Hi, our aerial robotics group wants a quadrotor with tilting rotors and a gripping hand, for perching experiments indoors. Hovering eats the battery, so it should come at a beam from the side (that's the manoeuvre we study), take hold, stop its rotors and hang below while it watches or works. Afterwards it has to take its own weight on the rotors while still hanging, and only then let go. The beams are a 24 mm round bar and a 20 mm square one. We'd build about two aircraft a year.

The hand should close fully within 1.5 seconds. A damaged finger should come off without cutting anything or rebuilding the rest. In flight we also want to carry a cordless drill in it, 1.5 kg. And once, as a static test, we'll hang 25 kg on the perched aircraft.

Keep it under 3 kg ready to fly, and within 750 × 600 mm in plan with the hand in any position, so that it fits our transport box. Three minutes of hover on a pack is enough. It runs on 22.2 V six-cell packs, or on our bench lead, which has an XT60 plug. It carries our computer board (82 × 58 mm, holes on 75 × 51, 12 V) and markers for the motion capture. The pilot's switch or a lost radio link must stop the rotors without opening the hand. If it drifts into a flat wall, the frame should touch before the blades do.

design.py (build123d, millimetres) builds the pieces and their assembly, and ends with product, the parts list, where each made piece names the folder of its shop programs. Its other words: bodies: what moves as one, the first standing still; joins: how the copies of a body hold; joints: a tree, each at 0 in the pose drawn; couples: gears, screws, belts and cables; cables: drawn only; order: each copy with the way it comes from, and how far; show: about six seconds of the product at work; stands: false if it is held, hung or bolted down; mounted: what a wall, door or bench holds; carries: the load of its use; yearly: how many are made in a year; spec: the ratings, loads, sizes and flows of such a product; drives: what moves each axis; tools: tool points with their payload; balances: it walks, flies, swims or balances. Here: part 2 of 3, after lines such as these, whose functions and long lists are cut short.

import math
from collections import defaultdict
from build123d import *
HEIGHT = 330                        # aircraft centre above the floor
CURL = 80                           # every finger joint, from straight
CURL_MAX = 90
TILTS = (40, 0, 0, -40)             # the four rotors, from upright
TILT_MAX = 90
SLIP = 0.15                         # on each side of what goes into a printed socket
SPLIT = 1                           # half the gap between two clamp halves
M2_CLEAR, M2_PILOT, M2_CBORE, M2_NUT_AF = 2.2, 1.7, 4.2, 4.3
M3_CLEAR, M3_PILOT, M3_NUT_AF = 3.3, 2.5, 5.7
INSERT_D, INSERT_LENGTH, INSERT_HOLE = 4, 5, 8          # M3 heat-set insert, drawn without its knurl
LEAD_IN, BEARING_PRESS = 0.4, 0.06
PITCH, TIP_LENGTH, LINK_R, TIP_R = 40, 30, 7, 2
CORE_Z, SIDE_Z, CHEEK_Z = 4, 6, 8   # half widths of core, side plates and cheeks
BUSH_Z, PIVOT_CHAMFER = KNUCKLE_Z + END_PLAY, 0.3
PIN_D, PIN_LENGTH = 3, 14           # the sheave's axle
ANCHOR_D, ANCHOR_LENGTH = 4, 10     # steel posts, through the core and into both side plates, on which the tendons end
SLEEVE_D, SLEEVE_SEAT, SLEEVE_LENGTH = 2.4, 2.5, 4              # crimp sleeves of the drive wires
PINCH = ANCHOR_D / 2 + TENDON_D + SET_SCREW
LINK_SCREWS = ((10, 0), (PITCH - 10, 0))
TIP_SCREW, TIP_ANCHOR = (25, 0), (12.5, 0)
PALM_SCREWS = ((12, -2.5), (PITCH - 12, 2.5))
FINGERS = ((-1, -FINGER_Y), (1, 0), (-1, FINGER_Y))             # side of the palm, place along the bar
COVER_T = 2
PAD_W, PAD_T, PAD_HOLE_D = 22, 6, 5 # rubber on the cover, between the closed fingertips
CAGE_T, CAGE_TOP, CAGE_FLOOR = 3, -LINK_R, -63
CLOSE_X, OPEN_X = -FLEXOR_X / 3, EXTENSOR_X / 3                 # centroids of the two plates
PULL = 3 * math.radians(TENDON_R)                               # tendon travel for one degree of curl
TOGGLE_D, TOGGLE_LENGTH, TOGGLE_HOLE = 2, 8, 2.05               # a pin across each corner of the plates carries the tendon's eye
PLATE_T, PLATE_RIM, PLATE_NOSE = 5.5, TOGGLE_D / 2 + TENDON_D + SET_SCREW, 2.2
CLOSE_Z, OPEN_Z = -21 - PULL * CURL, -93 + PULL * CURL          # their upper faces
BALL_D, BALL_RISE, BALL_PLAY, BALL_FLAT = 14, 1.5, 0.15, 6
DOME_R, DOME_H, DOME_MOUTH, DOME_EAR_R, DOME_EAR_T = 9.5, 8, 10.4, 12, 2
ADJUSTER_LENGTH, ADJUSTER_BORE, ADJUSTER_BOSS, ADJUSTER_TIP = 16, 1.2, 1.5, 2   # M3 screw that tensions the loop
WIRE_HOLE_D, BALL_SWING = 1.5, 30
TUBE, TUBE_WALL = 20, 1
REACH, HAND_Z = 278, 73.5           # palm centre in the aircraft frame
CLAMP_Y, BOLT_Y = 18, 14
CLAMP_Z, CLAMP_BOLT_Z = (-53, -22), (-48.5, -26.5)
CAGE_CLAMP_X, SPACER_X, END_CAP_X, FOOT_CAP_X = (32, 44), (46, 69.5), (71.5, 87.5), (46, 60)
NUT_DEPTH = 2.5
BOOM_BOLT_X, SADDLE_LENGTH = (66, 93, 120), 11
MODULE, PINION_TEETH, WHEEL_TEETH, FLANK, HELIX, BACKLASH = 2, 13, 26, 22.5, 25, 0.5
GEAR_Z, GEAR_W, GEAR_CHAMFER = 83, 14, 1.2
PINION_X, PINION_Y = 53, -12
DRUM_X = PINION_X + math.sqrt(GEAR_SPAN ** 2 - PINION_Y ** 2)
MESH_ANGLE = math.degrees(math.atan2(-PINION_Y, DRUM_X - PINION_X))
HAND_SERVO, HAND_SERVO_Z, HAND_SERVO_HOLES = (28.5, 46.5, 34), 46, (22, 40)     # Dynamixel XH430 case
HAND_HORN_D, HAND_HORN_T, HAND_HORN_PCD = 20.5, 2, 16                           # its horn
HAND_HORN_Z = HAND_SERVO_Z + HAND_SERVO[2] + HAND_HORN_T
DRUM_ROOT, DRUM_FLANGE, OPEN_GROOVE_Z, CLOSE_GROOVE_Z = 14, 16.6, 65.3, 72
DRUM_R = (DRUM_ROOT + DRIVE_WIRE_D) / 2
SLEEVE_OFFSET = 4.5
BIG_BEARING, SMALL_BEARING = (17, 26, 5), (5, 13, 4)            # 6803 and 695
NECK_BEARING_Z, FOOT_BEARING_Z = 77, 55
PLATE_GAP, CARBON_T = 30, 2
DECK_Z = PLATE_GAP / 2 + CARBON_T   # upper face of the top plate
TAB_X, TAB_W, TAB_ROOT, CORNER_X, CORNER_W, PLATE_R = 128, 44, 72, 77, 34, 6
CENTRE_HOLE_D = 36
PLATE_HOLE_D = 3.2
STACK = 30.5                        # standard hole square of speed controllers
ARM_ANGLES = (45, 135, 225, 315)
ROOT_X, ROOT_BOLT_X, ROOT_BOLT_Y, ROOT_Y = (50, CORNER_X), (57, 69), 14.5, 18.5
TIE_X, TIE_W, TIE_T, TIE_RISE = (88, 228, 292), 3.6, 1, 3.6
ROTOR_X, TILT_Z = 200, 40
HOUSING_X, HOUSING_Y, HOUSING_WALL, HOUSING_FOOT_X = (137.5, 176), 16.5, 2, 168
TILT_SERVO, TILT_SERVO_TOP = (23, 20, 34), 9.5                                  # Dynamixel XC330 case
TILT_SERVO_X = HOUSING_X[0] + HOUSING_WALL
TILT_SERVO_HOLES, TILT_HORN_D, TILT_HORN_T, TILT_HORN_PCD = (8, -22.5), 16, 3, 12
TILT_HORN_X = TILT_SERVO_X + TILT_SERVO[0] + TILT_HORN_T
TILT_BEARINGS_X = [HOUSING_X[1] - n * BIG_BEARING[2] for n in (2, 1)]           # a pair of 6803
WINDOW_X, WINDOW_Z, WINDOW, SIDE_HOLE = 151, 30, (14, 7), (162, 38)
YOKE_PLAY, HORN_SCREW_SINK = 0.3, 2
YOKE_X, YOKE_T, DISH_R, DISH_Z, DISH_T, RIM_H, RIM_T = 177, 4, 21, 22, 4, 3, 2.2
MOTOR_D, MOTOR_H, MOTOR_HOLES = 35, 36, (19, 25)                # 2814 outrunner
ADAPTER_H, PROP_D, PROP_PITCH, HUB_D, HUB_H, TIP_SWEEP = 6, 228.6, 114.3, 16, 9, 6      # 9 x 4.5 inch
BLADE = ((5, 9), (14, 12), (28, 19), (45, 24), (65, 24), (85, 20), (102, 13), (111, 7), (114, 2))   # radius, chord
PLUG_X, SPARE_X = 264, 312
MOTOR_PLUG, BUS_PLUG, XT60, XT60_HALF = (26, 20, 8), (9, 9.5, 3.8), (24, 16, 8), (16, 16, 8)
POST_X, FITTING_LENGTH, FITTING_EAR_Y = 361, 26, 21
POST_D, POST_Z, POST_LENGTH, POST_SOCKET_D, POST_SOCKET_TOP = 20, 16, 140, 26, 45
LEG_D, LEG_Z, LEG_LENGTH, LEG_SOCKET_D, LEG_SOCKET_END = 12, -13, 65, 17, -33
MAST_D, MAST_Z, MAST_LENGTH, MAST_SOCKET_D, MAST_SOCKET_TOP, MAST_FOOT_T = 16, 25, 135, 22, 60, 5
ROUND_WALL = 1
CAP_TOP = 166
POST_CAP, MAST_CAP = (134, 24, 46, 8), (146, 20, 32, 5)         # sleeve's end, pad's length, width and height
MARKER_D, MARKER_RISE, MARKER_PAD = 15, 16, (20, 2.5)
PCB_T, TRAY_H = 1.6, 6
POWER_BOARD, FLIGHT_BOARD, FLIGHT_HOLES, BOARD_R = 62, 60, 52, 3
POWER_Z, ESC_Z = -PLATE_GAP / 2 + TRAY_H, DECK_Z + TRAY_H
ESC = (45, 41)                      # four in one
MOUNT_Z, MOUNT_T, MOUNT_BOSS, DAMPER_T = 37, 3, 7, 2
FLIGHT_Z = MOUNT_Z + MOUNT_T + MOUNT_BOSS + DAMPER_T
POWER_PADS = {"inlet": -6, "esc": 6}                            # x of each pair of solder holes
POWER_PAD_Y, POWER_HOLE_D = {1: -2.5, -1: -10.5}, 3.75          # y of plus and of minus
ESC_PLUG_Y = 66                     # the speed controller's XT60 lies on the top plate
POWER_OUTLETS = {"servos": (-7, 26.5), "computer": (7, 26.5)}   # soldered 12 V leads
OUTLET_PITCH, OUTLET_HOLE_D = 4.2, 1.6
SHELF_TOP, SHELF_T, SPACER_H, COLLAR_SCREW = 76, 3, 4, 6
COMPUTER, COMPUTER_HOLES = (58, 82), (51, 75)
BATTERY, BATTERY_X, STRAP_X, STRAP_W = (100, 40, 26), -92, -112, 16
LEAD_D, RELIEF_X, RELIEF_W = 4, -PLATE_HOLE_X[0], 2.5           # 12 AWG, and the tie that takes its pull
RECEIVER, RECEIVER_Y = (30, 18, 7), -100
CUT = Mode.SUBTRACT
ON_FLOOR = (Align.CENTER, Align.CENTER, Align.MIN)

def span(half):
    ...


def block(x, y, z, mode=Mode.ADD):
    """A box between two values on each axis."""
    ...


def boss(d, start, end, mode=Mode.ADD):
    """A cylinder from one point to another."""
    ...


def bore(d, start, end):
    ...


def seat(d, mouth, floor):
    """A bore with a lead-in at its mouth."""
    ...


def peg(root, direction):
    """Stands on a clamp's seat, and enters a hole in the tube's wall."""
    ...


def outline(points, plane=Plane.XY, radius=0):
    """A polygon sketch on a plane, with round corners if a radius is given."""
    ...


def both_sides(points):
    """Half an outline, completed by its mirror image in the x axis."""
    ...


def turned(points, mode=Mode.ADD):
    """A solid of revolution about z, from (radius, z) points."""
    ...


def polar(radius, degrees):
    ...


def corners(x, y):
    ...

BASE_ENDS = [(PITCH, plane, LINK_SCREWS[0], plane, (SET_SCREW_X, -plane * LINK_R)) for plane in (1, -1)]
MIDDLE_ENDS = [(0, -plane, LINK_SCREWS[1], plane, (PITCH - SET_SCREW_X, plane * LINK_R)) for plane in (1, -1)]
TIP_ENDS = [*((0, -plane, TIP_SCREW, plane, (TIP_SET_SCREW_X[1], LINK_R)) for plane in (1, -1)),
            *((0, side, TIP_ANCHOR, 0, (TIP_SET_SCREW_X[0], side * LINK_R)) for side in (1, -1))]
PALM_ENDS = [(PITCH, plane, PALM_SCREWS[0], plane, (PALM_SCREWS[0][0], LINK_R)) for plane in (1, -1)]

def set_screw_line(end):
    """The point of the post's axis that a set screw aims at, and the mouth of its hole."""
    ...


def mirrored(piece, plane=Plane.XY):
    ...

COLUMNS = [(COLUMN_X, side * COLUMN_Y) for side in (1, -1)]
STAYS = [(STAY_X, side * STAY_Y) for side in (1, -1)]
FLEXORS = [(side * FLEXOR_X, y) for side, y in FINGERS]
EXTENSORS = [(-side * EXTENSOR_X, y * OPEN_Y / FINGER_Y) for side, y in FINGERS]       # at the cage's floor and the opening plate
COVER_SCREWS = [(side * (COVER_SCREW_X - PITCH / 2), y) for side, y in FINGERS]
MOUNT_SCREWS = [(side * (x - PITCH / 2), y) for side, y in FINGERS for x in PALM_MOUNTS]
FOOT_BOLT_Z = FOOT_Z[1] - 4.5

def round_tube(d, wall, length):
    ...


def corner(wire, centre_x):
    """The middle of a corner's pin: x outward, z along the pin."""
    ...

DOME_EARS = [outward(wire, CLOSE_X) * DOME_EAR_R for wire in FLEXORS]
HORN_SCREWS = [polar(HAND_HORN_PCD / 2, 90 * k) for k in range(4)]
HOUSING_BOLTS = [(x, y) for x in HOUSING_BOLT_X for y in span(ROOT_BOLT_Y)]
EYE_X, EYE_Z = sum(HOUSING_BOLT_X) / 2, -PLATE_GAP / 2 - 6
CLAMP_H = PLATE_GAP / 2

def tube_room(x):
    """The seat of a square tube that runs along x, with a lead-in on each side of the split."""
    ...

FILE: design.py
def make_tilt_housing():
    x0, x1 = HOUSING_X
    wall_x, floor = TILT_BEARINGS_X[0] - 1.5, TILT_Z + TILT_SERVO_TOP - TILT_SERVO[2] - 2 * SLIP
    with BuildPart() as housing:
        # Side walls that sweep up to the round bearing wall.
        with BuildSketch(Plane.XZ):
            with BuildLine():
                Polyline((x0 + 6, TILT_Z), (x0, TILT_Z), (x0, TUBE / 2), (x1, TUBE / 2), (x1, TILT_Z + HOUSING_Y), (wall_x, TILT_Z + HOUSING_Y))
                TangentArc((x0 + 6, TILT_Z), (wall_x, TILT_Z + HOUSING_Y), tangent=(1, -0.15))
            make_face()
        extrude(amount=HOUSING_Y, both=True)
        with BuildSketch(Plane.YZ.offset(wall_x)):
            with Locations((0, TILT_Z)):
                Rectangle(3 * HOUSING_Y, 2 * HOUSING_Y, align=(Align.CENTER, Align.MIN))
                Circle(HOUSING_Y, mode=CUT)
        extrude(amount=x1 - wall_x, mode=CUT)
        extrude(outline([(-HOUSING_Y, TILT_Z + 8), (HOUSING_Y, TILT_Z + 8), (HOUSING_Y, 2 * TILT_Z), (-HOUSING_Y, 2 * TILT_Z)], Plane.YZ.offset(x0)),
                wall_x - x0, mode=CUT)
        extrude(outline(both_sides([(SPLIT, ROOT_Y), (TUBE / 2, ROOT_Y), (TUBE / 2 + 2, HOUSING_Y)]), Plane((x0, 0, 0), (0, 0, 1), (1, 0, 0))),
                HOUSING_FOOT_X - x0)
        tube_room(HOUSING_X)
        # The servo drops into a pocket, lines up with the yoke, and is then screwed to the back wall through wide holes.
        block((TILT_SERVO_X, wall_x), span(TILT_SERVO[1] / 2 + 2 * SLIP), (floor, 2 * TILT_Z), CUT)
        block((TILT_SERVO_X, wall_x), span(HOUSING_Y - HOUSING_WALL), (floor + 8, 2 * TILT_Z), CUT)
        block((x0, TILT_SERVO_X), span(9), (floor + 8, TILT_Z - 4), CUT)
        with BuildSketch(Plane.XZ):
            with Locations((WINDOW_X, WINDOW_Z)):
                RectangleRounded(*WINDOW, 1.5)
        extrude(amount=HOUSING_Y, both=True, mode=CUT)
        for y in span(TILT_SERVO_HOLES[0]):
            bore(M2_CLEAR + 2 * SLIP, (x0, y, TILT_Z + TILT_SERVO_HOLES[1]), (TILT_SERVO_X, y, TILT_Z + TILT_SERVO_HOLES[1]))
        bore(M2_CLEAR, (SIDE_HOLE[0], -HOUSING_Y, SIDE_HOLE[1]), (SIDE_HOLE[0], HOUSING_Y, SIDE_HOLE[1]))
        seat(BIG_BEARING[1] - BEARING_PRESS, (x1, 0, TILT_Z), (TILT_BEARINGS_X[0], 0, TILT_Z))
        bore(22.5, (x1, 0, TILT_Z), (wall_x, 0, TILT_Z))
        block((wall_x, TILT_BEARINGS_X[0]), span(TILT_HORN_D / 2 + 2 * SLIP), (TILT_Z, 2 * TILT_Z), CUT)        # the horn passes the shoulder here
        for x, y in HOUSING_BOLTS:
            bore(INSERT_D, (x, y, SPLIT), (x, y, SPLIT + INSERT_HOLE))
    return housing.part


def make_tilt_clamp():
    with BuildPart() as clamp:
        block((HOUSING_X[0], HOUSING_FOOT_X), span(ROOT_Y), (-CLAMP_H, -SPLIT))
        chamfer(clamp.edges().filter_by(Axis.X).group_by(Axis.Z)[0], 1)
        tube_room(HOUSING_X)
        peg((EYE_X, 0, -TUBE / 2), (0, 0, 1))
        boss(9, (EYE_X, 0, -CLAMP_H), (EYE_X, 0, EYE_Z - 4.5))                  # cable eye
        bore(4, (EYE_X - 5, 0, EYE_Z), (EYE_X + 5, 0, EYE_Z))
        with Locations(*((x, y, 0) for x, y in HOUSING_BOLTS)):
            Hole(M3_CLEAR / 2)
    return clamp.part


MOTOR_SCREWS = [polar(MOTOR_HOLES[k % 2] / 2, 45 + 90 * k) for k in range(4)]
TILT_HORN_SCREWS = [polar(TILT_HORN_PCD / 2, 45 + 90 * k) for k in range(4)]
MOTOR_Z = DISH_Z + DISH_T - TILT_Z      # the motor's foot, from the tilt axis


def make_motor_yoke():
    """The motor's cradle, about the point where the rotor's axis meets the tilt axis."""
    x0, z0, top, hub = YOKE_X - ROTOR_X, DISH_Z - TILT_Z, 12, BIG_BEARING[0] / 2
    shoulder = HOUSING_X[1] + YOKE_PLAY - ROTOR_X       # shuts the bearings in
    with BuildPart() as yoke:
        with BuildSketch(Plane.XY.offset(z0)):
            Circle(DISH_R)
            Rectangle(-x0, 2 * DISH_R, align=(Align.MAX, Align.CENTER))
        extrude(amount=top - z0)
        with BuildSketch(Plane.XY.offset(MOTOR_Z)):
            Circle(DISH_R - RIM_T)
            Rectangle(-x0 - YOKE_T, 2 * (DISH_R - RIM_T), align=(Align.MAX, Align.CENTER))
        extrude(amount=top - MOTOR_Z, mode=CUT)
        # The rim rises in two hollow gussets to the upright.
        with BuildSketch(Plane.XZ):
            with BuildLine():
                Polyline((x0 + YOKE_T, top), (DISH_R, top), (DISH_R, MOTOR_Z + RIM_H), (6, MOTOR_Z + RIM_H))
                SagittaArc((6, MOTOR_Z + RIM_H), (x0 + YOKE_T, top), 4)
            make_face()
        extrude(amount=DISH_R, both=True, mode=CUT)
        for side in (1, -1):
            extrude(outline([(side * (DISH_R - 9), top), (side * DISH_R, top - 9), (side * DISH_R, top)], Plane.YZ.offset(x0)), -x0, mode=CUT)
        revolve(outline([(TILT_HORN_X - ROTOR_X, 0), (TILT_HORN_X - ROTOR_X, hub - LEAD_IN), (TILT_HORN_X - ROTOR_X + LEAD_IN, hub),
                         (shoulder, hub), (shoulder, hub + 1.25), (x0, hub + 1.25), (x0, 0)]), Axis.X)
        for y, z in TILT_HORN_SCREWS:
            bore(M2_CLEAR, (TILT_HORN_X - ROTOR_X, y, z), (x0 + YOKE_T, y, z))
            bore(M2_CBORE, (x0 + YOKE_T - HORN_SCREW_SINK, y, z), (x0 + YOKE_T, y, z))
        block((DISH_R - 2 * RIM_T, DISH_R), span(4), (MOTOR_Z, top), CUT)       # way for the motor's lead
        with BuildSketch(Plane.XY.offset(z0)):
            Circle(4.5)
            with Locations(*MOTOR_SCREWS):
                Circle(M3_CLEAR / 2)
            with PolarLocations(14, 4):
                SlotOverall(10, 5, rotation=90)             # cooling slots
        extrude(amount=DISH_T, mode=CUT)
    return yoke.part


GLUE_HOLE_Z = POST_SOCKET_TOP - 12


def make_post_fitting():
    half = FITTING_LENGTH / 2
    with BuildPart() as fitting:
        plan = both_sides([(half, ROOT_BOLT_Y), (6, FITTING_EAR_Y), (-6, FITTING_EAR_Y), (-half, ROOT_BOLT_Y)])
        extrude(outline(plan, Plane.XY.offset(SPLIT)), CLAMP_H - SPLIT)
        with Locations((0, 0, CLAMP_H)):
            Cone(FITTING_EAR_Y, POST_SOCKET_D / 2, 10, align=ON_FLOOR)
        extrude(outline(plan), POST_SOCKET_TOP, mode=Mode.INTERSECT)
        boss(POST_SOCKET_D - SLIP, (0, 0, CLAMP_H), (0, 0, POST_SOCKET_TOP))
        tube_room(span(half))
        seat(POST_D + 2 * SLIP, (0, 0, POST_SOCKET_TOP), (0, 0, POST_Z))
        bore(2.5, (0, 0, GLUE_HOLE_Z), (0, POST_SOCKET_D, GLUE_HOLE_Z))         # the adhesive is injected here
        for y in span(ROOT_BOLT_Y):
            bore(INSERT_D, (0, y, SPLIT), (0, y, SPLIT + INSERT_HOLE))
    return fitting.part


def make_leg_fitting():
    with BuildPart() as fitting:
        block(span(FITTING_LENGTH / 2), span(ROOT_Y), (-CLAMP_H, -SPLIT))
        chamfer(fitting.edges().filter_by(Axis.Z), 2)
        boss(LEG_SOCKET_D, (0, 0, -CLAMP_H), (0, 0, LEG_SOCKET_END))
        tube_room(span(FITTING_LENGTH))
        peg((0, 0, -TUBE / 2), (0, 0, 1))
        seat(LEG_D + 2 * SLIP, (0, 0, LEG_SOCKET_END), (0, 0, LEG_Z))
        with Locations(*((0, y, 0) for y in span(ROOT_BOLT_Y))):
            Hole(M3_CLEAR / 2)
    return fitting.part


def make_post():
    return round_tube(POST_D, ROUND_WALL, POST_LENGTH)


def make_leg():
    return round_tube(LEG_D, ROUND_WALL, LEG_LENGTH)


def make_mast():
    return round_tube(MAST_D, ROUND_WALL, MAST_LENGTH)


def tube_cap(tube_d, tube_end, sleeve_d, sizes):
    """A sleeve with a flat pad, on which the aircraft can lie on its back."""
    mouth, length, width, height = sizes
    with BuildPart() as cap:
        with BuildSketch(Plane.XY.offset(CAP_TOP)):
            RectangleRounded(length, width, 6)
        extrude(amount=-height)
        chamfer(cap.edges().group_by(Axis.Z)[0], height / 2.5)
        boss(sleeve_d, (0, 0, mouth), (0, 0, CAP_TOP))
        seat(tube_d + 2 * SLIP, (0, 0, mouth), (0, 0, tube_end))
    return cap.part


def make_post_cap():
    return tube_cap(POST_D, POST_Z + POST_LENGTH, POST_SOCKET_D, POST_CAP)


def make_mast_cap():
    return tube_cap(MAST_D, MAST_Z + MAST_LENGTH, MAST_SOCKET_D, MAST_CAP)


def make_mast_socket():
    with BuildPart() as socket:
        with BuildSketch(Plane.XY.offset(DECK_Z)):
            SlotCenterToCenter(2 * ROOT_BOLT_Y, 8.5, rotation=90)
            Circle(MAST_SOCKET_D / 2 + 1)
        extrude(amount=MAST_FOOT_T)
        boss(MAST_SOCKET_D, (0, 0, DECK_Z), (0, 0, MAST_SOCKET_TOP))
        seat(MAST_D + 2 * SLIP, (0, 0, MAST_SOCKET_TOP), (0, 0, MAST_Z))
        with Locations(*((0, y, DECK_Z) for y in span(ROOT_BOLT_Y))):
            Hole(M3_CLEAR / 2)
    return socket.part


def make_marker_pad():
    with BuildPart() as pad:
        Cylinder(MARKER_PAD[0] / 2, MARKER_PAD[1], align=ON_FLOOR)
        chamfer(pad.edges().group_by(Axis.Z)[-1], 0.6)
    return pad.part


# ================================================================ Boards and their mounts

MASTS = [polar(ROOT_BOLT_X[0], angle) for angle in ARM_ANGLES]


def make_board_tray():
    """Bolts in its inserts hold it to the plate, and stand up as studs."""
    with BuildPart() as tray:
        with BuildSketch():
            RectangleRounded(STACK + 10, STACK + 10, 5)
            Circle(CENTRE_HOLE_D / 2, mode=CUT)
        extrude(amount=1.6)
        with GridLocations(STACK, STACK, 2, 2):
            Cylinder(INSERT_D, TRAY_H, align=ON_FLOOR)
        with Locations(*((x, y, TRAY_H) for x, y in corners(STACK, STACK))):
            CounterBoreHole(M3_CLEAR / 2, INSERT_D / 2, INSERT_LENGTH)
    return tray.part


def make_board_mount():
    foot, top = ESC_Z + PCB_T, MOUNT_Z + MOUNT_T + MOUNT_BOSS
    with BuildPart() as mount:
        with BuildSketch(Plane.XY.offset(MOUNT_Z)):
            RectangleRounded(FLIGHT_HOLES + 8, FLIGHT_HOLES + 8, 4)
            Circle(14, mode=CUT)
            with PolarLocations(FLIGHT_HOLES / 2 + 6, 4):
                RectangleRounded(20, FLIGHT_HOLES - 12, 4, mode=CUT)
        extrude(amount=MOUNT_T)
        for x, y in corners(STACK, STACK):
            boss(7.5, (x, y, foot), (x, y, MOUNT_Z))
            seat(M3_CLEAR, (x, y, foot), (x, y, MOUNT_Z + MOUNT_T))
        for x, y in corners(FLIGHT_HOLES, FLIGHT_HOLES):
            boss(7.5, (x, y, MOUNT_Z), (x, y, top))
            bore(INSERT_D, (x, y, top), (x, y, top - INSERT_HOLE))
    return mount.part


def bare_board(size, holes):
    with BuildPart() as board:
        with BuildSketch():
            RectangleRounded(size, size, BOARD_R)
            with GridLocations(holes, holes, 2, 2):
                Circle(PLATE_HOLE_D / 2, mode=CUT)
        extrude(amount=PCB_T)
    return board.part


def make_power_board():
    with BuildPart() as board:
        add(bare_board(POWER_BOARD, STACK))
        with Locations(*((x, y, PCB_T) for x in POWER_PADS.values() for y in POWER_PAD_Y.values())):
            Hole(POWER_HOLE_D / 2)
        with Locations(*((x + u, y, PCB_T) for x, y in POWER_OUTLETS.values() for u in span(OUTLET_PITCH / 2))):
            Hole(OUTLET_HOLE_D / 2)
    return board.part


def make_flight_board():
    return bare_board(FLIGHT_BOARD, FLIGHT_HOLES)


COLLAR_SCREW_R, COLLAR_SCREW_Z = ROOT_BOLT_X[0] + MAST_D / 2 + COLLAR_SCREW, (MAST_SOCKET_TOP + SHELF_TOP - SHELF_T) / 2


def make_computer_shelf():
    side = MASTS[0][0]
    with BuildPart() as shelf:
        with BuildSketch(Plane.XY.offset(SHELF_TOP)):
            RectangleRounded(2 * side - 10, 2 * side + 6, 4)
            RectangleRounded(COMPUTER_HOLES[0] - 8, COMPUTER_HOLES[1] - 14, 6, mode=CUT)
        extrude(amount=-SHELF_T)
        for (x, y), angle in zip(MASTS, ARM_ANGLES):
            boss(MAST_SOCKET_D, (x, y, MAST_SOCKET_TOP), (x, y, SHELF_TOP))
            boss(7, (x, y, COLLAR_SCREW_Z), (*polar(COLLAR_SCREW_R, angle), COLLAR_SCREW_Z))
        for x, y in corners(*COMPUTER_HOLES):
            boss(5, (x, y, SHELF_TOP - 7), (x, y, SHELF_TOP))
            bore(M2_PILOT, (x, y, SHELF_TOP - 7), (x, y, SHELF_TOP))
        with Locations(*((x, y, SHELF_TOP) for x, y in corners(FLIGHT_HOLES, FLIGHT_HOLES))):
            Hole(2)                 # for the key to the flight board's screws
        for (x, y), angle in zip(MASTS, ARM_ANGLES):
            seat(MAST_D + 3 * SLIP, (x, y, MAST_SOCKET_TOP), (x, y, SHELF_TOP))
            bore(M3_PILOT, (x, y, COLLAR_SCREW_Z), (*polar(COLLAR_SCREW_R, angle), COLLAR_SCREW_Z))
    return shelf.part


# ================================================================ Bought parts

HEADS = {2: (3.8, 1.5), 2.5: (4.5, 2), 3: (5.5, 2.5), 5: (8.5, 4)}              # ISO 4762: head diameter, key
NUTS = {3: (5.5, 2.4, 4), 5: (8, 4.7, 6.2), 6: (10, 5.2, 7)}                    # ISO 10511: flats, hexagon's height, height


def key_socket(flats, top, depth):
    with BuildSketch(Plane.XY.offset(top)) as socket:
        RegularPolygon(flats / 2, 6, major_radius=False)
    extrude(socket.sketch, -depth, mode=CUT)


def make_cap_screw(d, length):
    r, head = d / 2, HEADS[d][0] / 2
    with BuildPart() as screw:
        turned([(0, -length), (0.77 * r, -length), (r, 0.24 * r - length), (r, 0), (head, 0), (head, 0.9 * d), (head - 0.08 * d, d), (0, d)])
        key_socket(HEADS[d][1], d, 0.55 * d)
    return screw.part


def make_button_screw(d, length):
    with BuildPart() as screw:
        turned([(0, -length), (0.385 * d, -length), (d / 2, 0.12 * d - length), (d / 2, 0), (0.95 * d, 0), (0.95 * d, 0.1 * d), (0.75 * d, 0.35 * d), (0.4 * d, 0.55 * d), (0, 0.55 * d)])
        key_socket(2, 0.55 * d, 1.1)
    return screw.part


def make_countersunk_screw(d, length):
    with BuildPart() as screw:
        turned([(0, -length), (d / 2, -length), (d / 2, -0.62 * d), (1.12 * d, 0), (0, 0)])
        key_socket(1.3, 0, 0.9)
    return screw.part


def make_set_screw(d, length):
    with BuildPart() as screw:
        turned([(0, -length), (0.3 * d, -length), (d / 2, 0.2 * d - length), (d / 2, 0), (0, 0)])
        key_socket(0.45 * d, 0, 1.2)
    return screw.part


def make_adjuster():
    with BuildPart() as screw:
        with BuildSketch():
            RegularPolygon(NUTS[3][0] / 2, 6, major_radius=False)
        extrude(amount=2)
        boss(3, (0, 0, 0), (0, 0, -ADJUSTER_LENGTH))
        Hole(ADJUSTER_BORE / 2)
    return screw.part


def make_lock_nut(d):
    flats, hexagon, height = NUTS[d]
    with BuildPart() as nut:
        with BuildSketch():
            RegularPolygon(flats / 2, 6, major_radius=False)
        extrude(amount=hexagon)
        with Locations((0, 0, hexagon)):
            Cone(0.47 * flats, 0.4 * flats, height - hexagon, align=ON_FLOOR)
        Hole(d / 2)
    return nut.part


def make_nut(d, flats, height):
    with BuildPart() as nut:
        with BuildSketch():
            RegularPolygon(flats / 2, 6, major_radius=False, rotation=30)
        extrude(amount=height)
        turned([(0, 0), (0.6 * flats, 0), (0.6 * flats, height - 0.3), (0.47 * flats, height), (0, height)], Mode.INTERSECT)
        Hole(d / 2)
    return nut.part


def make_ring(bore_d, outside, height):
    return round_tube(outside, (outside - bore_d) / 2, height)


def make_bearing_ring(size, split, outer):
    bore_d, outside, width = size
    with BuildPart() as ring:
        add(make_ring(split + 0.1, outside, width) if outer else make_ring(bore_d, split - 0.1, width))
        with Locations((0, 0, width / 2)):
            Torus(split / 2 + 0.8, 1 if outer else 1.05, mode=Mode.ADD if outer else CUT)
    return ring.part


def make_insert():
    with BuildPart() as insert:
        boss(INSERT_D, (0, 0, 0), (0, 0, -INSERT_LENGTH))
        Hole(1.5)
    return insert.part


def make_dowel(d, length):
    with BuildPart() as dowel:
        Cylinder(d / 2, length, align=ON_FLOOR)
        chamfer(dowel.edges().filter_by(GeomType.CIRCLE), d / 10)
    return dowel.part


def make_hand_servo():
    """The case, about its output axis, standing on z = 0."""
    width, length, height = HAND_SERVO
    with BuildPart() as case:
        with BuildSketch():
            with Locations((0, -PINION_Y)):
                RectangleRounded(width, length, 2.5)
        extrude(amount=height)
        chamfer(case.edges().group_by(Axis.Z)[-1], 1)
        bore(8.1, (0, 0, height), (0, 0, height - 6))
        bore(HAND_HORN_D + 0.5, (0, 0, height), (0, 0, height - 2))
        for x, y in corners(*HAND_SERVO_HOLES):
            bore(2.5, (x, y - PINION_Y, 0), (x, y - PINION_Y, 4))
    return case.part


def make_hand_horn():
    with BuildPart() as horn:
        boss(HAND_HORN_D, (0, 0, 0), (0, 0, -HAND_HORN_T - 1.8))
        boss(7.9, (0, 0, 2), (0, 0, -HAND_HORN_T - 5.8))
        with PolarLocations(HAND_HORN_PCD / 2, 8):
            Hole(1)
    return horn.part


def make_tilt_servo():
    """The case, with its output axis on x and its back at x = 0."""
    depth, width, height = TILT_SERVO
    with BuildPart() as case:
        with BuildSketch(Plane.YZ):
            with Locations((0, TILT_SERVO_TOP - height / 2)):
                RectangleRounded(width, height, 1.5)
        extrude(amount=depth)
        bore(6.1, (depth, 0, 0), (depth - 6, 0, 0))
        for y in span(TILT_SERVO_HOLES[0]):
            bore(2, (0, y, TILT_SERVO_HOLES[1]), (5.5, y, TILT_SERVO_HOLES[1]))
    return case.part


def make_tilt_horn():
    with BuildPart() as horn:
        boss(TILT_HORN_D, (0, 0, 0), (0.2 - TILT_HORN_T, 0, 0))
        boss(6, (0, 0, 0), (-TILT_HORN_T - 5.8, 0, 0))
        for y, z in TILT_HORN_SCREWS:
            bore(2, (0, y, z), (-TILT_HORN_T, y, z))
    return horn.part


def make_motor_stator():
    with BuildPart() as stator:
        turned([(2.55, 0), (MOTOR_D / 2 - 2, 0), (MOTOR_D / 2, 3), (MOTOR_D / 2, 7), (6, 7), (6, 30), (2.55, 30)])
        with BuildSketch(Plane.XY.offset(13)):              # twelve wound teeth
            Circle(14)
            Circle(5, mode=CUT)
            with PolarLocations(12, 12):
                Rectangle(6, 1.6, mode=CUT)
        extrude(amount=14)
        for x, y in MOTOR_SCREWS:
            bore(3, (x, y, 0), (x, y, 6))
    return stator.part


def make_motor_bell():
    r, stud = MOTOR_D / 2, MOTOR_H + ADAPTER_H
    with BuildPart() as bell:
        turned([(0, 1), (2.5, 1), (2.5, 30.2), (12, 30.2), (14.3, 28), (14.3, 7.8), (r, 7.8), (r, 12), (r - 0.4, 12.4), (r, 12.8), (r, 26), (r - 0.4, 26.4),
                (r, 26.8), (r, 31), (r - 4, MOTOR_H), (9, MOTOR_H), (7.5, stud), (3, stud), (3, stud + 20), (1.5, stud + 22), (0, stud + 22)])
        with PolarLocations(12, 6):
            with Locations((0, 0, MOTOR_H)):
                Cylinder(2.2, 14, mode=CUT)                 # vents
    return bell.part


def aerofoil(chord, thick):
    with BuildSketch() as section:
        with BuildLine():
            Spline((-chord / 2, 0), (chord / 8, 0.75 * thick), (chord / 2, 0))
            Spline((chord / 2, 0), (chord / 8, -0.25 * thick), (-chord / 2, 0))
        make_face()
    return section.sketch


def make_propeller_left():
    """Three blades that lift when they turn anticlockwise, seen from above."""
    with BuildPart() as blade:
        for radius, chord in BLADE:
            angle = min(math.degrees(math.atan(PROP_PITCH / (2 * math.pi * radius))), 26)
            thick = max(0.6, 3.6 - radius / 35)
            with BuildSketch(Plane.YZ.offset(radius)):
                with Locations((-chord / 8 - TIP_SWEEP * (2 * radius / PROP_D) ** 6, HUB_H / 2)):
                    add(aerofoil(chord, thick), rotation=angle)
        loft()
    with BuildPart() as propeller:
        Cylinder(HUB_D / 2, HUB_H, align=ON_FLOOR)
        for k in range(3):
            add(blade.part, rotation=(0, 0, 120 * k))
        bore(6.1, (0, 0, 0), (0, 0, HUB_H))
    return propeller.part


def make_propeller_right():
    return mirrored(make_propeller_left(), Plane.XZ)


def make_speed_controller():
    with BuildPart() as esc:
        with BuildSketch():
            RectangleRounded(*ESC, 3)
        extrude(amount=PCB_T)
        with GridLocations(STACK, STACK, 2, 2):
            Hole(PLATE_HOLE_D / 2)
        block(span(10.5), span(ESC[1] / 2 - 2), (PCB_T, 4))                     # transistors under their heat sink
        for x in range(-9, 10, 3):
            block((x - 0.6, x + 0.6), span(ESC[1] / 2 - 2), (4, 7))
        block((ESC[0] / 2 - 5, ESC[0] / 2), span(5), (PCB_T, 4.6))              # signal socket
    return esc.part


def make_computer():
    with BuildPart() as computer:
        with BuildSketch():
            RectangleRounded(*COMPUTER, 3)
        extrude(amount=PCB_T)
        with GridLocations(*COMPUTER_HOLES, 2, 2):
            Hole(M2_CLEAR / 2)
        block((-17, 21), span(34), (PCB_T, 6))              # heat sink, fins and fan
        for x in range(-16, 21, 4):
            block((x - 0.6, x + 0.6), (-34, 0), (6, 17))
        block((-15, 19), (0, 34), (6, 17))
        bore(30, (2, 17, 17), (2, 17, 9))
        boss(13, (2, 17, 9), (2, 17, 16))
        for y, width, height in ((-24, 14, 8), (-6, 16, 12), (11, 14, 7), (26, 9, 5)):      # sockets
            block((-COMPUTER[0] / 2, -18), (y - width / 2, y + width / 2), (PCB_T, PCB_T + height))
    return computer.part


def soft_box(sizes, radius):
    with BuildPart() as box:
        Box(*sizes, align=ON_FLOOR)
        fillet(box.edges().filter_by(Axis.X), radius)
    return box.part


def make_strap():
    """Round the battery and the lower plate's tab."""
    half, top = BATTERY[1] / 2, BATTERY[2]
    with BuildPart() as strap:
        for grow, mode in ((1.2, Mode.ADD), (0, CUT)):
            half_loop = [(-CARBON_T - grow, TAB_W / 2 + grow), (0, TAB_W / 2 + grow), (top + grow, half + grow)]
            extrude(outline(both_sides(half_loop), Plane((0, 0, 0), (0, 0, 1), (1, 0, 0))), STRAP_W / 2, both=True, mode=mode)
    return strap.part


def make_cable_tie():
    """Drawn tight round an arm and the leads above and below it."""
    with BuildPart() as tie:
        for grow, mode in ((TIE_T, Mode.ADD), (0, CUT)):
            r = TUBE / 2 + grow
            half_loop = [(r + TIE_RISE, 2.5), (r, r), (-r, r), (-r - TIE_RISE, 2.5)]
            extrude(outline(both_sides(half_loop), Plane((0, 0, 0), (0, 0, 1), (1, 0, 0))), TIE_W / 2, both=True, mode=mode)
        block(span(2.6), (TUBE / 2 + 0.5, TUBE / 2 + 4.5), (-TUBE / 2, -TUBE / 2 + 5))
    return tie.part


def make_relief_tie():
    """Through two holes of the lower plate, and round the inlet's leads under it."""
    with BuildPart() as tie:
        for grow, mode in ((TIE_T, Mode.ADD), (0, CUT)):
            y = BOLT_Y - TIE_T / 2 + grow
            half_loop = [(CARBON_T + grow, y), (-grow, y), (-LEAD_D - grow, LEAD_D)]
            extrude(outline(both_sides(half_loop), Plane((0, 0, 0), (0, 0, 1), (1, 0, 0))), RELIEF_W / 2, both=True, mode=mode)
    return tie.part


def make_plug(length, width, height):
    """A keyed plug along x, bevelled on one side; a mated pair is drawn as one."""
    with BuildPart() as plug:
        Box(length, width, height)
        chamfer(plug.edges().filter_by(Axis.X).group_by(Axis.Y)[-1], height / 3.5)
    return plug.part


def make_marker():
    with BuildPart() as marker:
        turned([(0, 0), (8, 0), (8, 2), (5, 6), (2, 7), (2, MARKER_RISE), (0, MARKER_RISE)])
        with Locations((0, 0, MARKER_RISE)):
            Sphere(MARKER_D / 2)
    return marker.part


# ================================================================ Where each copy sits, and the order of assembly

AIR = Pos(0, 0, HEIGHT) * Rot(0, -90, 0)
HAND = AIR * Pos(REACH, 0, HAND_Z) * Rot(0, 90, 0)
UP, DOWN, AHEAD, BEHIND, LEFT = (0, 0, 1), (0, 0, -1), (1, 0, 0), (-1, 0, 0), (0, 1, 0)
FLIP = Rot(180, 0, 0)

# Plain nuts, and screws in inserts, horns and motors, get a thread locker that is safe on plastics; clamp bolts take 0.15 N m.
# The fingers' M2 bolts bear on the thin floors of the posts' seats, and take only 0.04 N m.
places, bodies, joins, joints, couples, drives, cables = defaultdict(list), {"frame": []}, [], [], [], [], []


def at(frame, point=(0, 0, 0)):
    return [round(v, 4) for v in (frame * Pos(*point)).position]


def way(frame, direction):
    return [round(v, 6) for v in ((frame * Pos(*direction)).position - frame.position).normalized()]


def facing(frame, point, direction):
    """The place of a screw, nut or insert whose z points that way."""
    return frame * Plane(origin=point, z_dir=direction).location


def copies(piece, shape):
    return [place * shape for place in places[piece]]


class Group:
    """Pieces that are put together on the bench, in order."""

    def __init__(self, name, body="frame"):
        self.name, self.body, self.steps = name, body, []

    def step(self, names, source, travel):
        self.steps.append({"put": names, "from": source, "travel": travel} if self.steps else {"put": names})

    def copy(self, piece, place, body=None):
        places[piece].append(place)
        name = f"{piece}-{len(places[piece])}"
        bodies.setdefault(body or self.body, []).append(name)
        return name

    def put(self, piece, place, source=UP, travel=30, body=None, join=None):
        """One copy, which comes from a direction of its own frame; join: (other copy, how)."""
        name = self.copy(piece, place, body)
        self.step([name], way(place, source), travel)
        if join:
            joins.append([name, *join])
        return name

    def drive_in(self, piece, spots, travel=20, body=None, pressed_in=None):
        """Screws, nuts or inserts, each along its own axis."""
        by_way = defaultdict(list)
        for spot in spots:
            by_way[tuple(way(spot, UP))].append(self.copy(piece, spot, body))
        for source, names in by_way.items():
            self.step(names, list(source), travel)
            # Inserts are melted in, and hold by their knurl
            joins.extend([name, pressed_in, "press"] for name in names if pressed_in)

    def unit(self, parts, place, source=UP, travel=30):
        """The fixed and the moving part of a bought unit: (piece, body, place in the unit)."""
        names = [self.copy(piece, place * offset, body) for piece, body, offset in parts]
        self.step(names, way(place, source), travel)
        return names

    def take(self, other, source=None, travel=40):
        first = not self.steps
        self.steps.append({"group": other.name, "steps": other.steps})
        self.steps.append({"put": ["@" + other.name]} if first else {"put": ["@" + other.name], "from": source, "travel": travel})

    def tie(self, piece, place, around):
        name = self.copy(piece, place)
        self.steps.append({"put": [name], "in_place": "tied"})
        joins.extend([name, other, "tie"] for other in around)
        return name


def hinge(name, on, moves, frame, axis, limits=None):
    joints.append({"name": name, "type": "hinge", "on": on, "moves": moves, "at": at(frame), "axis": way(frame, axis), **({"range": limits} if limits else {})})


def bearing(size, outer_body, inner_body):
    return [(f"Bearing {size} outer ring", outer_body, Pos()), (f"Bearing {size} inner ring", inner_body, Pos())]


# ---- Fingers

def link_frames(k):
    """Palm module, base, middle and tip link of finger k."""
    side, y = FINGERS[k]
    frames = [HAND * Plane((-side * PITCH / 2, y, 0), (side, 0, 0), (0, -side, 0)).location]
    for _ in range(3):
        frames.append(frames[-1] * Pos(PITCH, 0, 0) * Rot(0, 0, CURL))
    return frames


def link_bodies(k):
    return ["frame", *(f"finger {k + 1} {link}" for link in ("base", "middle", "tip"))]


def fit_side(finger, kind, frame, side):
    """A side plate; the bush is pressed in from inside first."""
    piece = f"{kind} side {'left' if side > 0 else 'right'}"
    if kind == "Tip":
        finger.put(piece, frame, (0, 0, side), 20)
        return
    cheek = Group(f"{piece.lower()} {len(places[piece]) + 1}", finger.body)
    plate = cheek.put(piece, frame)
    cheek.put("Pivot bush", facing(frame, (PITCH, 0, side * BUSH_Z), (0, 0, side)), DOWN, 8, join=(plate, "press"))
    finger.take(cheek, way(frame, (0, 0, side)), 20)

def fit_finger(k):
    """Laid up straight on its left side plates, from the tip to the palm, each core with its spliced tendons on its posts.
    The return tendons then lie on top: they are drawn tight, and the right side plates close the finger."""
    finger, front = Group(f"finger {k + 1}"), FINGERS[k][0]       # all bolts have their heads on one side of the hand
    kinds = (("Palm", PALM_SCREWS, PALM_ENDS), ("Link", LINK_SCREWS, BASE_ENDS), ("Link", LINK_SCREWS, MIDDLE_ENDS), ("Tip", [TIP_SCREW], TIP_ENDS))
    links = list(zip(link_frames(k), link_bodies(k), kinds))[::-1]
    for frame, body, (kind, screws, _) in links:
        finger.body = body
        fit_side(finger, kind, frame, 1)
        core = Group(f"finger {k + 1} {kind.lower()} core {len(places[kind + ' core']) + 1}", body)
        core.put(f"{kind} core", frame)
        posts = [*screws, TIP_ANCHOR] if kind == "Tip" else screws
        core.drive_in("Anchor post", [facing(frame, (x, y, ANCHOR_LENGTH / 2), DOWN) for x, y in posts], 12)
        if kind == "Palm":
            core.put("Palm sheave", frame, BEHIND, 16, body=f"sheave {k + 1}")
            core.put("Sheave pin", frame * Pos(0, 0, -PIN_LENGTH / 2), DOWN, 16)
        else:
            core.put("Joint pulley", frame, BEHIND, 12)
        finger.take(core, way(frame, DOWN), 20)
    for frame, body, (kind, screws, ends) in links:
        finger.body = body
        head_z, screw = (CHEEK_Z, "Screw M2x18") if kind == "Palm" else (SIDE_Z, "Screw M2x14")
        fit_side(finger, kind, frame, -1)
        finger.drive_in("Nut M2", [frame * Pos(x, y, -front * head_z) * Rot(90 + 90 * front, 0, 0) for x, y in screws], 5)
        finger.drive_in(screw, [facing(frame, (x, y, front * head_z), (0, 0, front)) for x, y in screws], 20)
        finger.drive_in("Set screw M1.6", [facing(frame, post + (mouth - post).normalized() * PINCH, mouth - post) for post, mouth in map(set_screw_line, ends)], 8)
    hinge(f"sheave {k + 1}", "frame", f"sheave {k + 1}", link_frames(k)[0], UP)
    for j in (1, 2, 3):
        hinge(link_bodies(k)[j], link_bodies(k)[j - 1], link_bodies(k)[j], link_frames(k)[j], UP, [-CURL, CURL_MAX - CURL])
    couples.append({"follows": link_bodies(k)[1], "drive": "closing pull", "ratio": 1 / PULL, "cable": True})
    couples.extend({"follows": link_bodies(k)[j], "drive": link_bodies(k)[j - 1], "ratio": 1, "cable": True} for j in (2, 3))
    return finger


# ---- Hand

CLOSING, OPENING = HAND * Pos(0, 0, CLOSE_Z), HAND * Pos(0, 0, OPEN_Z)
BALL = CLOSING * Pos(CLOSE_X, 0, BALL_RISE)


def hang_plate(hand, plate, frame, wires, centre_x, body):
    """Pins the three tendons' eyes in a plate's corners. The set screw clamps eye and pin, and a drop of cyanoacrylate secures the pin;
    with these pins punched out, a finger or a plate comes off uncut."""
    for pin in (corner(wire, centre_x) for wire in wires):
        hand.put("Toggle pin", frame * pin.location * Pos(0, 0, -TOGGLE_LENGTH / 2), UP, 11, body, (plate, "glue"))
        hand.drive_in("Set screw M1.6", [facing(frame, pin.origin + pin.x_dir * PLATE_RIM, pin.x_dir)], 6, body)


def fit_hand():
    hand = Group("hand")
    mount = hand.put("Palm mount", HAND)
    for x, y in STAYS:
        stay = Group(f"stay {len(places['Stay']) + 1}")
        name = stay.put("Stay", HAND * Pos(x, y, CAGE_FLOOR))
        stay.drive_in("Insert M3", [facing(HAND, (x, y, CAGE_FLOOR), DOWN), facing(HAND, (x, y, CAGE_TOP - CAGE_T), UP)], 8, pressed_in=name)
        hand.take(stay, way(HAND, DOWN), 20)
    hand.take(fit_finger(1), way(HAND, UP), 20)
    cover = Group("palm cover")
    plate = cover.put("Palm cover", HAND)
    cover.put("Palm pad", HAND, UP, 10, join=(plate, "glue"))
    hand.take(cover, way(HAND, BEHIND), 50)
    for k in (0, 2):
        hand.take(fit_finger(k), way(HAND, BEHIND), 70)
    hand.drive_in("Screw M3x8", [HAND * Pos(x, y, CAGE_TOP) for x, y in STAYS], 12)
    hand.drive_in("Forming screw M2x7", [facing(HAND, (x, y, CAGE_TOP - CAGE_T), DOWN) for x, y in MOUNT_SCREWS], 20)
    hand.drive_in("Countersunk screw M2x6", [HAND * Pos(x, y, LINK_R + COVER_T) for x, y in COVER_SCREWS], 7 + PAD_T)
    columns = [hand.put("Column", HAND * Pos(x, y, CAGE_FLOOR), DOWN, 12, join=(mount, "glue")) for x, y in COLUMNS]

    closing = Group("closing plate", "closing plate")
    plate = closing.put("Closing plate", CLOSING)
    closing.put("Ball", BALL, body="ball")
    closing.put("Wire sleeve", BALL, UP, 10, body="ball")
    closing.put("Socket cap", CLOSING * Pos(CLOSE_X, 0, 0))
    closing.drive_in("Forming screw M2x6", [CLOSING * Pos(CLOSE_X + ear.X, ear.Y, DOME_EAR_T) for ear in DOME_EARS], 10)
    hand.take(closing, way(HAND, DOWN), 50)
    hang_plate(hand, plate, CLOSING, FLEXORS, CLOSE_X, "closing plate")

    for piece, heights in (("Cage clamp", CLAMP_BOLT_Z), ("Cage floor", [FOOT_BOLT_Z])):
        part = Group(piece.lower())
        name = part.put(piece, HAND)
        part.drive_in("Lock nut M3", [facing(HAND, (CAGE_CLAMP_X[0] + NUT_DEPTH, y, z), BEHIND) * Rot(0, 0, 30) for z in heights for y in span(BOLT_Y)], 3)
        hand.take(part, way(HAND, DOWN), 50)
        joins.extend([name, column, "glue"] for column in columns)
    hand.drive_in("Screw M3x8", [facing(HAND, (x, y, CAGE_FLOOR - CAGE_T), DOWN) for x, y in STAYS], 12)

    # The opening wire runs through the adjuster, and its sleeve rests on the tip. Screwing it in tensions the whole loop,
    # by up to 6 mm, and the nut locks it.
    opening, head = Group("opening plate", "opening plate"), ADJUSTER_TIP - ADJUSTER_LENGTH
    plate = opening.put("Opening plate", OPENING)
    opening.drive_in("Insert M3", [OPENING * Pos(OPEN_X, 0, ADJUSTER_BOSS)], 8, pressed_in=plate)
    opening.drive_in("Nut M3", [facing(OPENING, (OPEN_X, 0, -PLATE_T), DOWN)], 5)
    opening.drive_in("Adjuster", [facing(OPENING, (OPEN_X, 0, head), DOWN)], 20)
    opening.put("Wire sleeve", OPENING * Pos(OPEN_X, 0, ADJUSTER_TIP), UP, 10)
    hand.take(opening, way(HAND, DOWN), 20)
    hang_plate(hand, plate, OPENING, EXTENSORS, OPEN_X, "opening plate")
    return hand


PINION, DRUM = AIR * Pos(PINION_X, PINION_Y, 0), AIR * Pos(DRUM_X, 0, 0)
WHEEL_ANGLE = MESH_ANGLE + 180 + 180 / WHEEL_TEETH      # a tooth gap faces the pinion
WHEEL = DRUM * Rot(0, 0, WHEEL_ANGLE)
DRUM_RATIO = math.radians(DRUM_R)       # wire taken in for one degree of the drum
TRAVEL = (-PULL * CURL, PULL * (CURL_MAX - CURL))


def fit_hand_drive():
    drive = Group("hand drive")
    bracket = drive.put("Drive bracket", AIR)
    drive.drive_in("Insert M3", [facing(AIR, (x, y, DECK_Z + 0.5), DOWN) for x in BOOM_BOLT_X[:2] for y in span(BOLT_Y)], 8, pressed_in=bracket)
    foot = drive.unit(bearing(695, "frame", "drum"), DRUM * Pos(0, 0, FOOT_BEARING_Z), UP, 32)

    # The upper bearing goes on the bare drum. The wires are threaded and crimped below it, their tails are led out through
    # the tower's open side, and its outer ring is pressed home by pins through the wheel's holes.
    drum = Group("drum", "drum")
    wheel = drum.put("Drum wheel", WHEEL)
    neck = drum.unit(bearing(6803, "frame", "drum"), DRUM * Pos(0, 0, NECK_BEARING_Z), DOWN, 28)
    for z, side in ((OPEN_GROOVE_Z, -1), (CLOSE_GROOVE_Z, 1)):
        drum.put("Wire sleeve", facing(WHEEL, (SLEEVE_LENGTH / 2, side * SLEEVE_OFFSET, z), BEHIND), UP, 12)
    drive.take(drum, way(AIR, UP), 30)
    # Both bearings lie on shoulders under the drum, which the double helical mesh keeps down.
    joins.extend([[neck[0], bracket, "press"], [foot[0], bracket, "press"]])
    drive.put("Washer M5", DRUM * Pos(0, 0, GEAR_Z + GEAR_W), body="drum")
    drive.put("Screw M5x55", DRUM * Pos(0, 0, GEAR_Z + GEAR_W + 1), UP, 60, body="drum")
    drive.put("Shim ring", DRUM * Pos(0, 0, FOOT_BEARING_Z - 1), DOWN, 45, body="drum")
    drive.put("Lock nut M5", facing(DRUM, (0, 0, FOOT_BEARING_Z - 1), DOWN), UP, 45, body="drum")

    # Double helical teeth mesh only from the side, so the servo comes with its pinion on.
    servo, pinion_place = Group("hand servo", "pinion"), PINION * Rot(0, 0, MESH_ANGLE)
    case, horn = servo.unit([("Hand servo case", "frame", Pos(0, 0, HAND_SERVO_Z)), ("Hand servo horn", "pinion", Pos(0, 0, HAND_HORN_Z) * Rot(0, 0, MESH_ANGLE))], PINION)
    pinion = servo.put("Pinion", pinion_place)
    servo.drive_in("Screw M2x18", [pinion_place * Pos(x, y, GEAR_Z + GEAR_W) for x, y in HORN_SCREWS], 20)
    drive.take(servo, way(AIR, (*polar(-1, MESH_ANGLE), 0)), 40)
    drive.drive_in("Screw M2.5x12", [facing(AIR, (PINION_X + x, y, DECK_Z + TUBE), DOWN) for x, y in corners(*HAND_SERVO_HOLES)], 30)

    ratio = WHEEL_TEETH / PINION_TEETH
    hinge("hand servo", "frame", "pinion", PINION * Pos(0, 0, HAND_HORN_Z), DOWN, [t / DRUM_RATIO * ratio for t in TRAVEL])
    hinge("drum", "frame", "drum", DRUM * Pos(0, 0, NECK_BEARING_Z), UP)
    couples.append({"follows": "drum", "drive": "hand servo", "ratio": 1 / ratio, "between": [wheel, pinion]})
    # The servo grips, opens and perches within 0.45 N m: 120 N in the wire, and 37 N on its shaft 8 mm above the horn (40 N at 10 mm
    # are allowed). The flexor wraps the fixed pulleys by 370 and 280 degrees before the tip joint, so at a friction of 0.1 that holds
    # 11 kg; the aircraft alone asks 0.1 N m. The static test of 27.6 kg would ask 1.2 N m, which overloads the shaft. The bar then has
    # levers of 28.7 and 21.8 mm: the wire takes 290 N, a flexor 95 to 300 N, the carrying passive tendons 460 and 505 N, and a bush
    # presses its seat with 37 MPa. If the lone finger bears half of all, a tendon takes 760 N and a seat sees 54 MPa, too much for PLA.
    drives.append({"joint": "hand servo", "by": [case, horn], "rated": 0.5, "peak": 2.5, "speed": 300})
    for name, body, x, sign in (("closing pull", "closing plate", CLOSE_X, 1), ("opening pull", "opening plate", OPEN_X, -1)):
        joints.append({"name": name, "type": "cord", "on": "frame", "moves": body, "at": at(HAND, (x, 0, 0)), "axis": way(HAND, DOWN),
                       "range": sorted(sign * t for t in TRAVEL)})
        couples.append({"follows": name, "drive": "drum", "ratio": sign * DRUM_RATIO, "drum": wheel})
    joints.append({"name": "differential", "type": "ball", "on": "closing plate", "moves": "ball", "at": at(BALL), "axis": way(HAND, UP), "range": list(span(BALL_SWING)), "slack": True})
    return drive


# ---- Arms

def arm_frame(k):
    return AIR * Rot(0, 0, ARM_ANGLES[k])


def yoke_frame(k):
    return arm_frame(k) * Pos(ROTOR_X, 0, TILT_Z) * Rot(-TILTS[k], 0, 0)


def fit_tilt_unit(k):
    arm, yoke_place, yoke, rotor = arm_frame(k), yoke_frame(k), f"yoke {k + 1}", f"rotor {k + 1}"
    unit = Group(f"tilt unit {k + 1}")
    housing = unit.put("Tilt housing", arm)
    unit.drive_in("Insert M3", [facing(arm, (x, y, SPLIT), DOWN) for x, y in HOUSING_BOLTS], 8, pressed_in=housing)
    servo = unit.unit([("Tilt servo case", "frame", Pos(TILT_SERVO_X, 0, 0)), ("Tilt servo horn", yoke, Pos(TILT_HORN_X, 0, 0) * Rot(-TILTS[k], 0, 0))],
                      arm * Pos(0, 0, TILT_Z), UP, 45)
    # Two bearings take the rotor's thrust and gyroscopic moment (1.6 N m, 320 N each); the servo gives only the turn.
    for x in TILT_BEARINGS_X:
        outer, _ = unit.unit(bearing(6803, "frame", yoke), facing(arm, (x, 0, TILT_Z), AHEAD), UP, 15)
        joins.append([outer, housing, "press"])
    unit.put("Motor yoke", yoke_place, AHEAD, 15, body=yoke)
    unit.drive_in("Screw M2x16", [facing(yoke_place, (YOKE_X + YOKE_T - HORN_SCREW_SINK - ROTOR_X, y, z), AHEAD) for y, z in TILT_HORN_SCREWS], 20, body=yoke)
    unit.drive_in("Screw M2x6", [facing(arm, (HOUSING_X[0], y, TILT_Z + TILT_SERVO_HOLES[1]), BEHIND) for y in span(TILT_SERVO_HOLES[0])], 10)
    motor_place = yoke_place * Pos(0, 0, MOTOR_Z)
    motor = unit.unit([("Motor stator", yoke, Pos()), ("Motor bell", rotor, Pos())], motor_place, UP, 40)
    unit.drive_in("Screw M3x8", [facing(motor_place, (x, y, -DISH_T), DOWN) for x, y in MOTOR_SCREWS], 10, body=yoke)
    hinge(f"tilt {k + 1}", "frame", yoke, yoke_place * Pos(TILT_BEARINGS_X[1] - ROTOR_X, 0, 0), BEHIND, [-TILT_MAX - TILTS[k], TILT_MAX - TILTS[k]])
    hinge(rotor, yoke, rotor, motor_place * Pos(0, 0, MOTOR_H / 2), DOWN if k % 2 else UP)
    drives.append({"joint": f"tilt {k + 1}", "by": servo, "rated": 0.16, "peak": 0.8, "speed": 680})
    # A rotor gives 13.8 N at 11,000 rpm (0.23 N m, 15 A from the pack) and 24 N at its limit of 14,500 rpm (0.4 N m, 38 A in its leads).
    # The controller holds all four to 56 A, which is 2.1 times the weight. With 1.5 kg in the hand the centre of mass moves from 30 to
    # 132 mm ahead: flown 20 degrees hand-up, each front rotor gives 19.4 N and each rear one 2.9 N, on 53 A in all.
    drives.append({"joint": rotor, "by": motor, "rated": 0.32, "peak": 0.45, "speed": 87000})
    return unit


def fit_arm(k):
    frame, arm = arm_frame(k), Group(f"arm {k + 1}")
    tube = arm.put("Arm", frame)
    arm.take(fit_tilt_unit(k), way(frame, UP), 20)
    arm.put("Tilt clamp", frame, DOWN, 20)
    arm.drive_in("Screw M3x22", [facing(frame, (x, y, -CLAMP_H), DOWN) for x, y in HOUSING_BOLTS], 25)
    end, post = frame * Pos(POST_X, 0, 0), Group(f"post {k + 1}")
    fitting = post.put("Post fitting", end)
    post.drive_in("Insert M3", [facing(end, (0, y, SPLIT), DOWN) for y in span(ROOT_BOLT_Y)], 8, pressed_in=fitting)
    post_tube = post.put("Post", end * Pos(0, 0, POST_Z), UP, 35, join=(fitting, "glue"))
    cap = post.put("Post cap", end, UP, 30, join=(post_tube, "glue"))
    if k in (0, 3):
        fit_marker(post, end, cap)
    arm.take(post, way(frame, UP), 20)
    socket = arm.put("Leg fitting", end, DOWN, 20)
    arm.drive_in("Screw M3x22", [facing(end, (0, y, -CLAMP_H), DOWN) for y in span(ROOT_BOLT_Y)], 45)
    arm.put("Leg", end * Pos(0, 0, LEG_Z - LEG_LENGTH), DOWN, 25, join=(socket, "glue"))
    for x in TIE_X:
        arm.tie("Cable tie", frame * Pos(x, 0, 0), [tube])
    arm.put("Motor plug", frame * Pos(PLUG_X, 0, TUBE / 2 + MOTOR_PLUG[2] / 2), UP, 10)
    arm.put("Bus plug", frame * Pos(SPARE_X, 0, -TUBE / 2 - BUS_PLUG[2] / 2), DOWN, 10)
    return arm


def fit_marker(group, frame, cap):
    pad = group.put("Marker pad", frame * Pos(0, 0, CAP_TOP), UP, 10, join=(cap, "glue"))
    group.put("Marker", frame * Pos(0, 0, CAP_TOP + MARKER_PAD[1]), UP, 10, join=(pad, "glue"))


# ---- The aircraft

def fit_tray(group, z, screw):
    """A tray on the plate whose upper face is at z, and its four studs, which are locked in its inserts and need no holding."""
    tray = Group(f"board tray {len(places['Board tray']) + 1}")
    name = tray.put("Board tray", AIR * Pos(0, 0, z))
    tray.drive_in("Insert M3", [AIR * Pos(x, y, z + TRAY_H) for x, y in corners(STACK, STACK)], 8, pressed_in=name)
    group.take(tray, way(AIR, UP), 20)
    group.drive_in(screw, [facing(AIR, (x, y, z - CARBON_T), DOWN) for x, y in corners(STACK, STACK)], 35)


def fit_top_plate():
    top = Group("top plate")
    plate = top.put("Centre plate", AIR * Pos(0, 0, PLATE_GAP / 2))
    fit_tray(top, DECK_Z, "Button screw M3x30")
    top.put("Receiver", AIR * Pos(0, RECEIVER_Y, DECK_Z), UP, 10, join=(plate, "glue"))       # by foam tape
    return top


def fit_boards(craft):
    """These go on, and come off, from above with the frame closed. The motor leads are soldered on the speed controller's upper side."""
    craft.put("Speed controller", AIR * Pos(0, 0, ESC_Z))
    craft.put("Power plug", AIR * Pos(0, ESC_PLUG_Y, DECK_Z + XT60[2] / 2) * Rot(0, 0, 90), UP, 10)
    stack, seats = Group("board mount"), corners(FLIGHT_HOLES, FLIGHT_HOLES)
    mount = stack.put("Board mount", AIR)
    stack.drive_in("Insert M3", [AIR * Pos(x, y, FLIGHT_Z - DAMPER_T) for x, y in seats], 8, pressed_in=mount)
    craft.take(stack, way(AIR, UP), 30)
    craft.drive_in("Lock nut M3", [AIR * Pos(x, y, MOUNT_Z + MOUNT_T) for x, y in corners(STACK, STACK)], 10)
    craft.drive_in("Damper", [AIR * Pos(x, y, FLIGHT_Z - DAMPER_T) for x, y in seats], 8)
    craft.put("Flight board", AIR * Pos(0, 0, FLIGHT_Z))
    craft.drive_in("Damper", [AIR * Pos(x, y, FLIGHT_Z + PCB_T) for x, y in seats], 8)
    craft.drive_in("Screw M3x10", [AIR * Pos(x, y, FLIGHT_Z + PCB_T + DAMPER_T) for x, y in seats], 12)
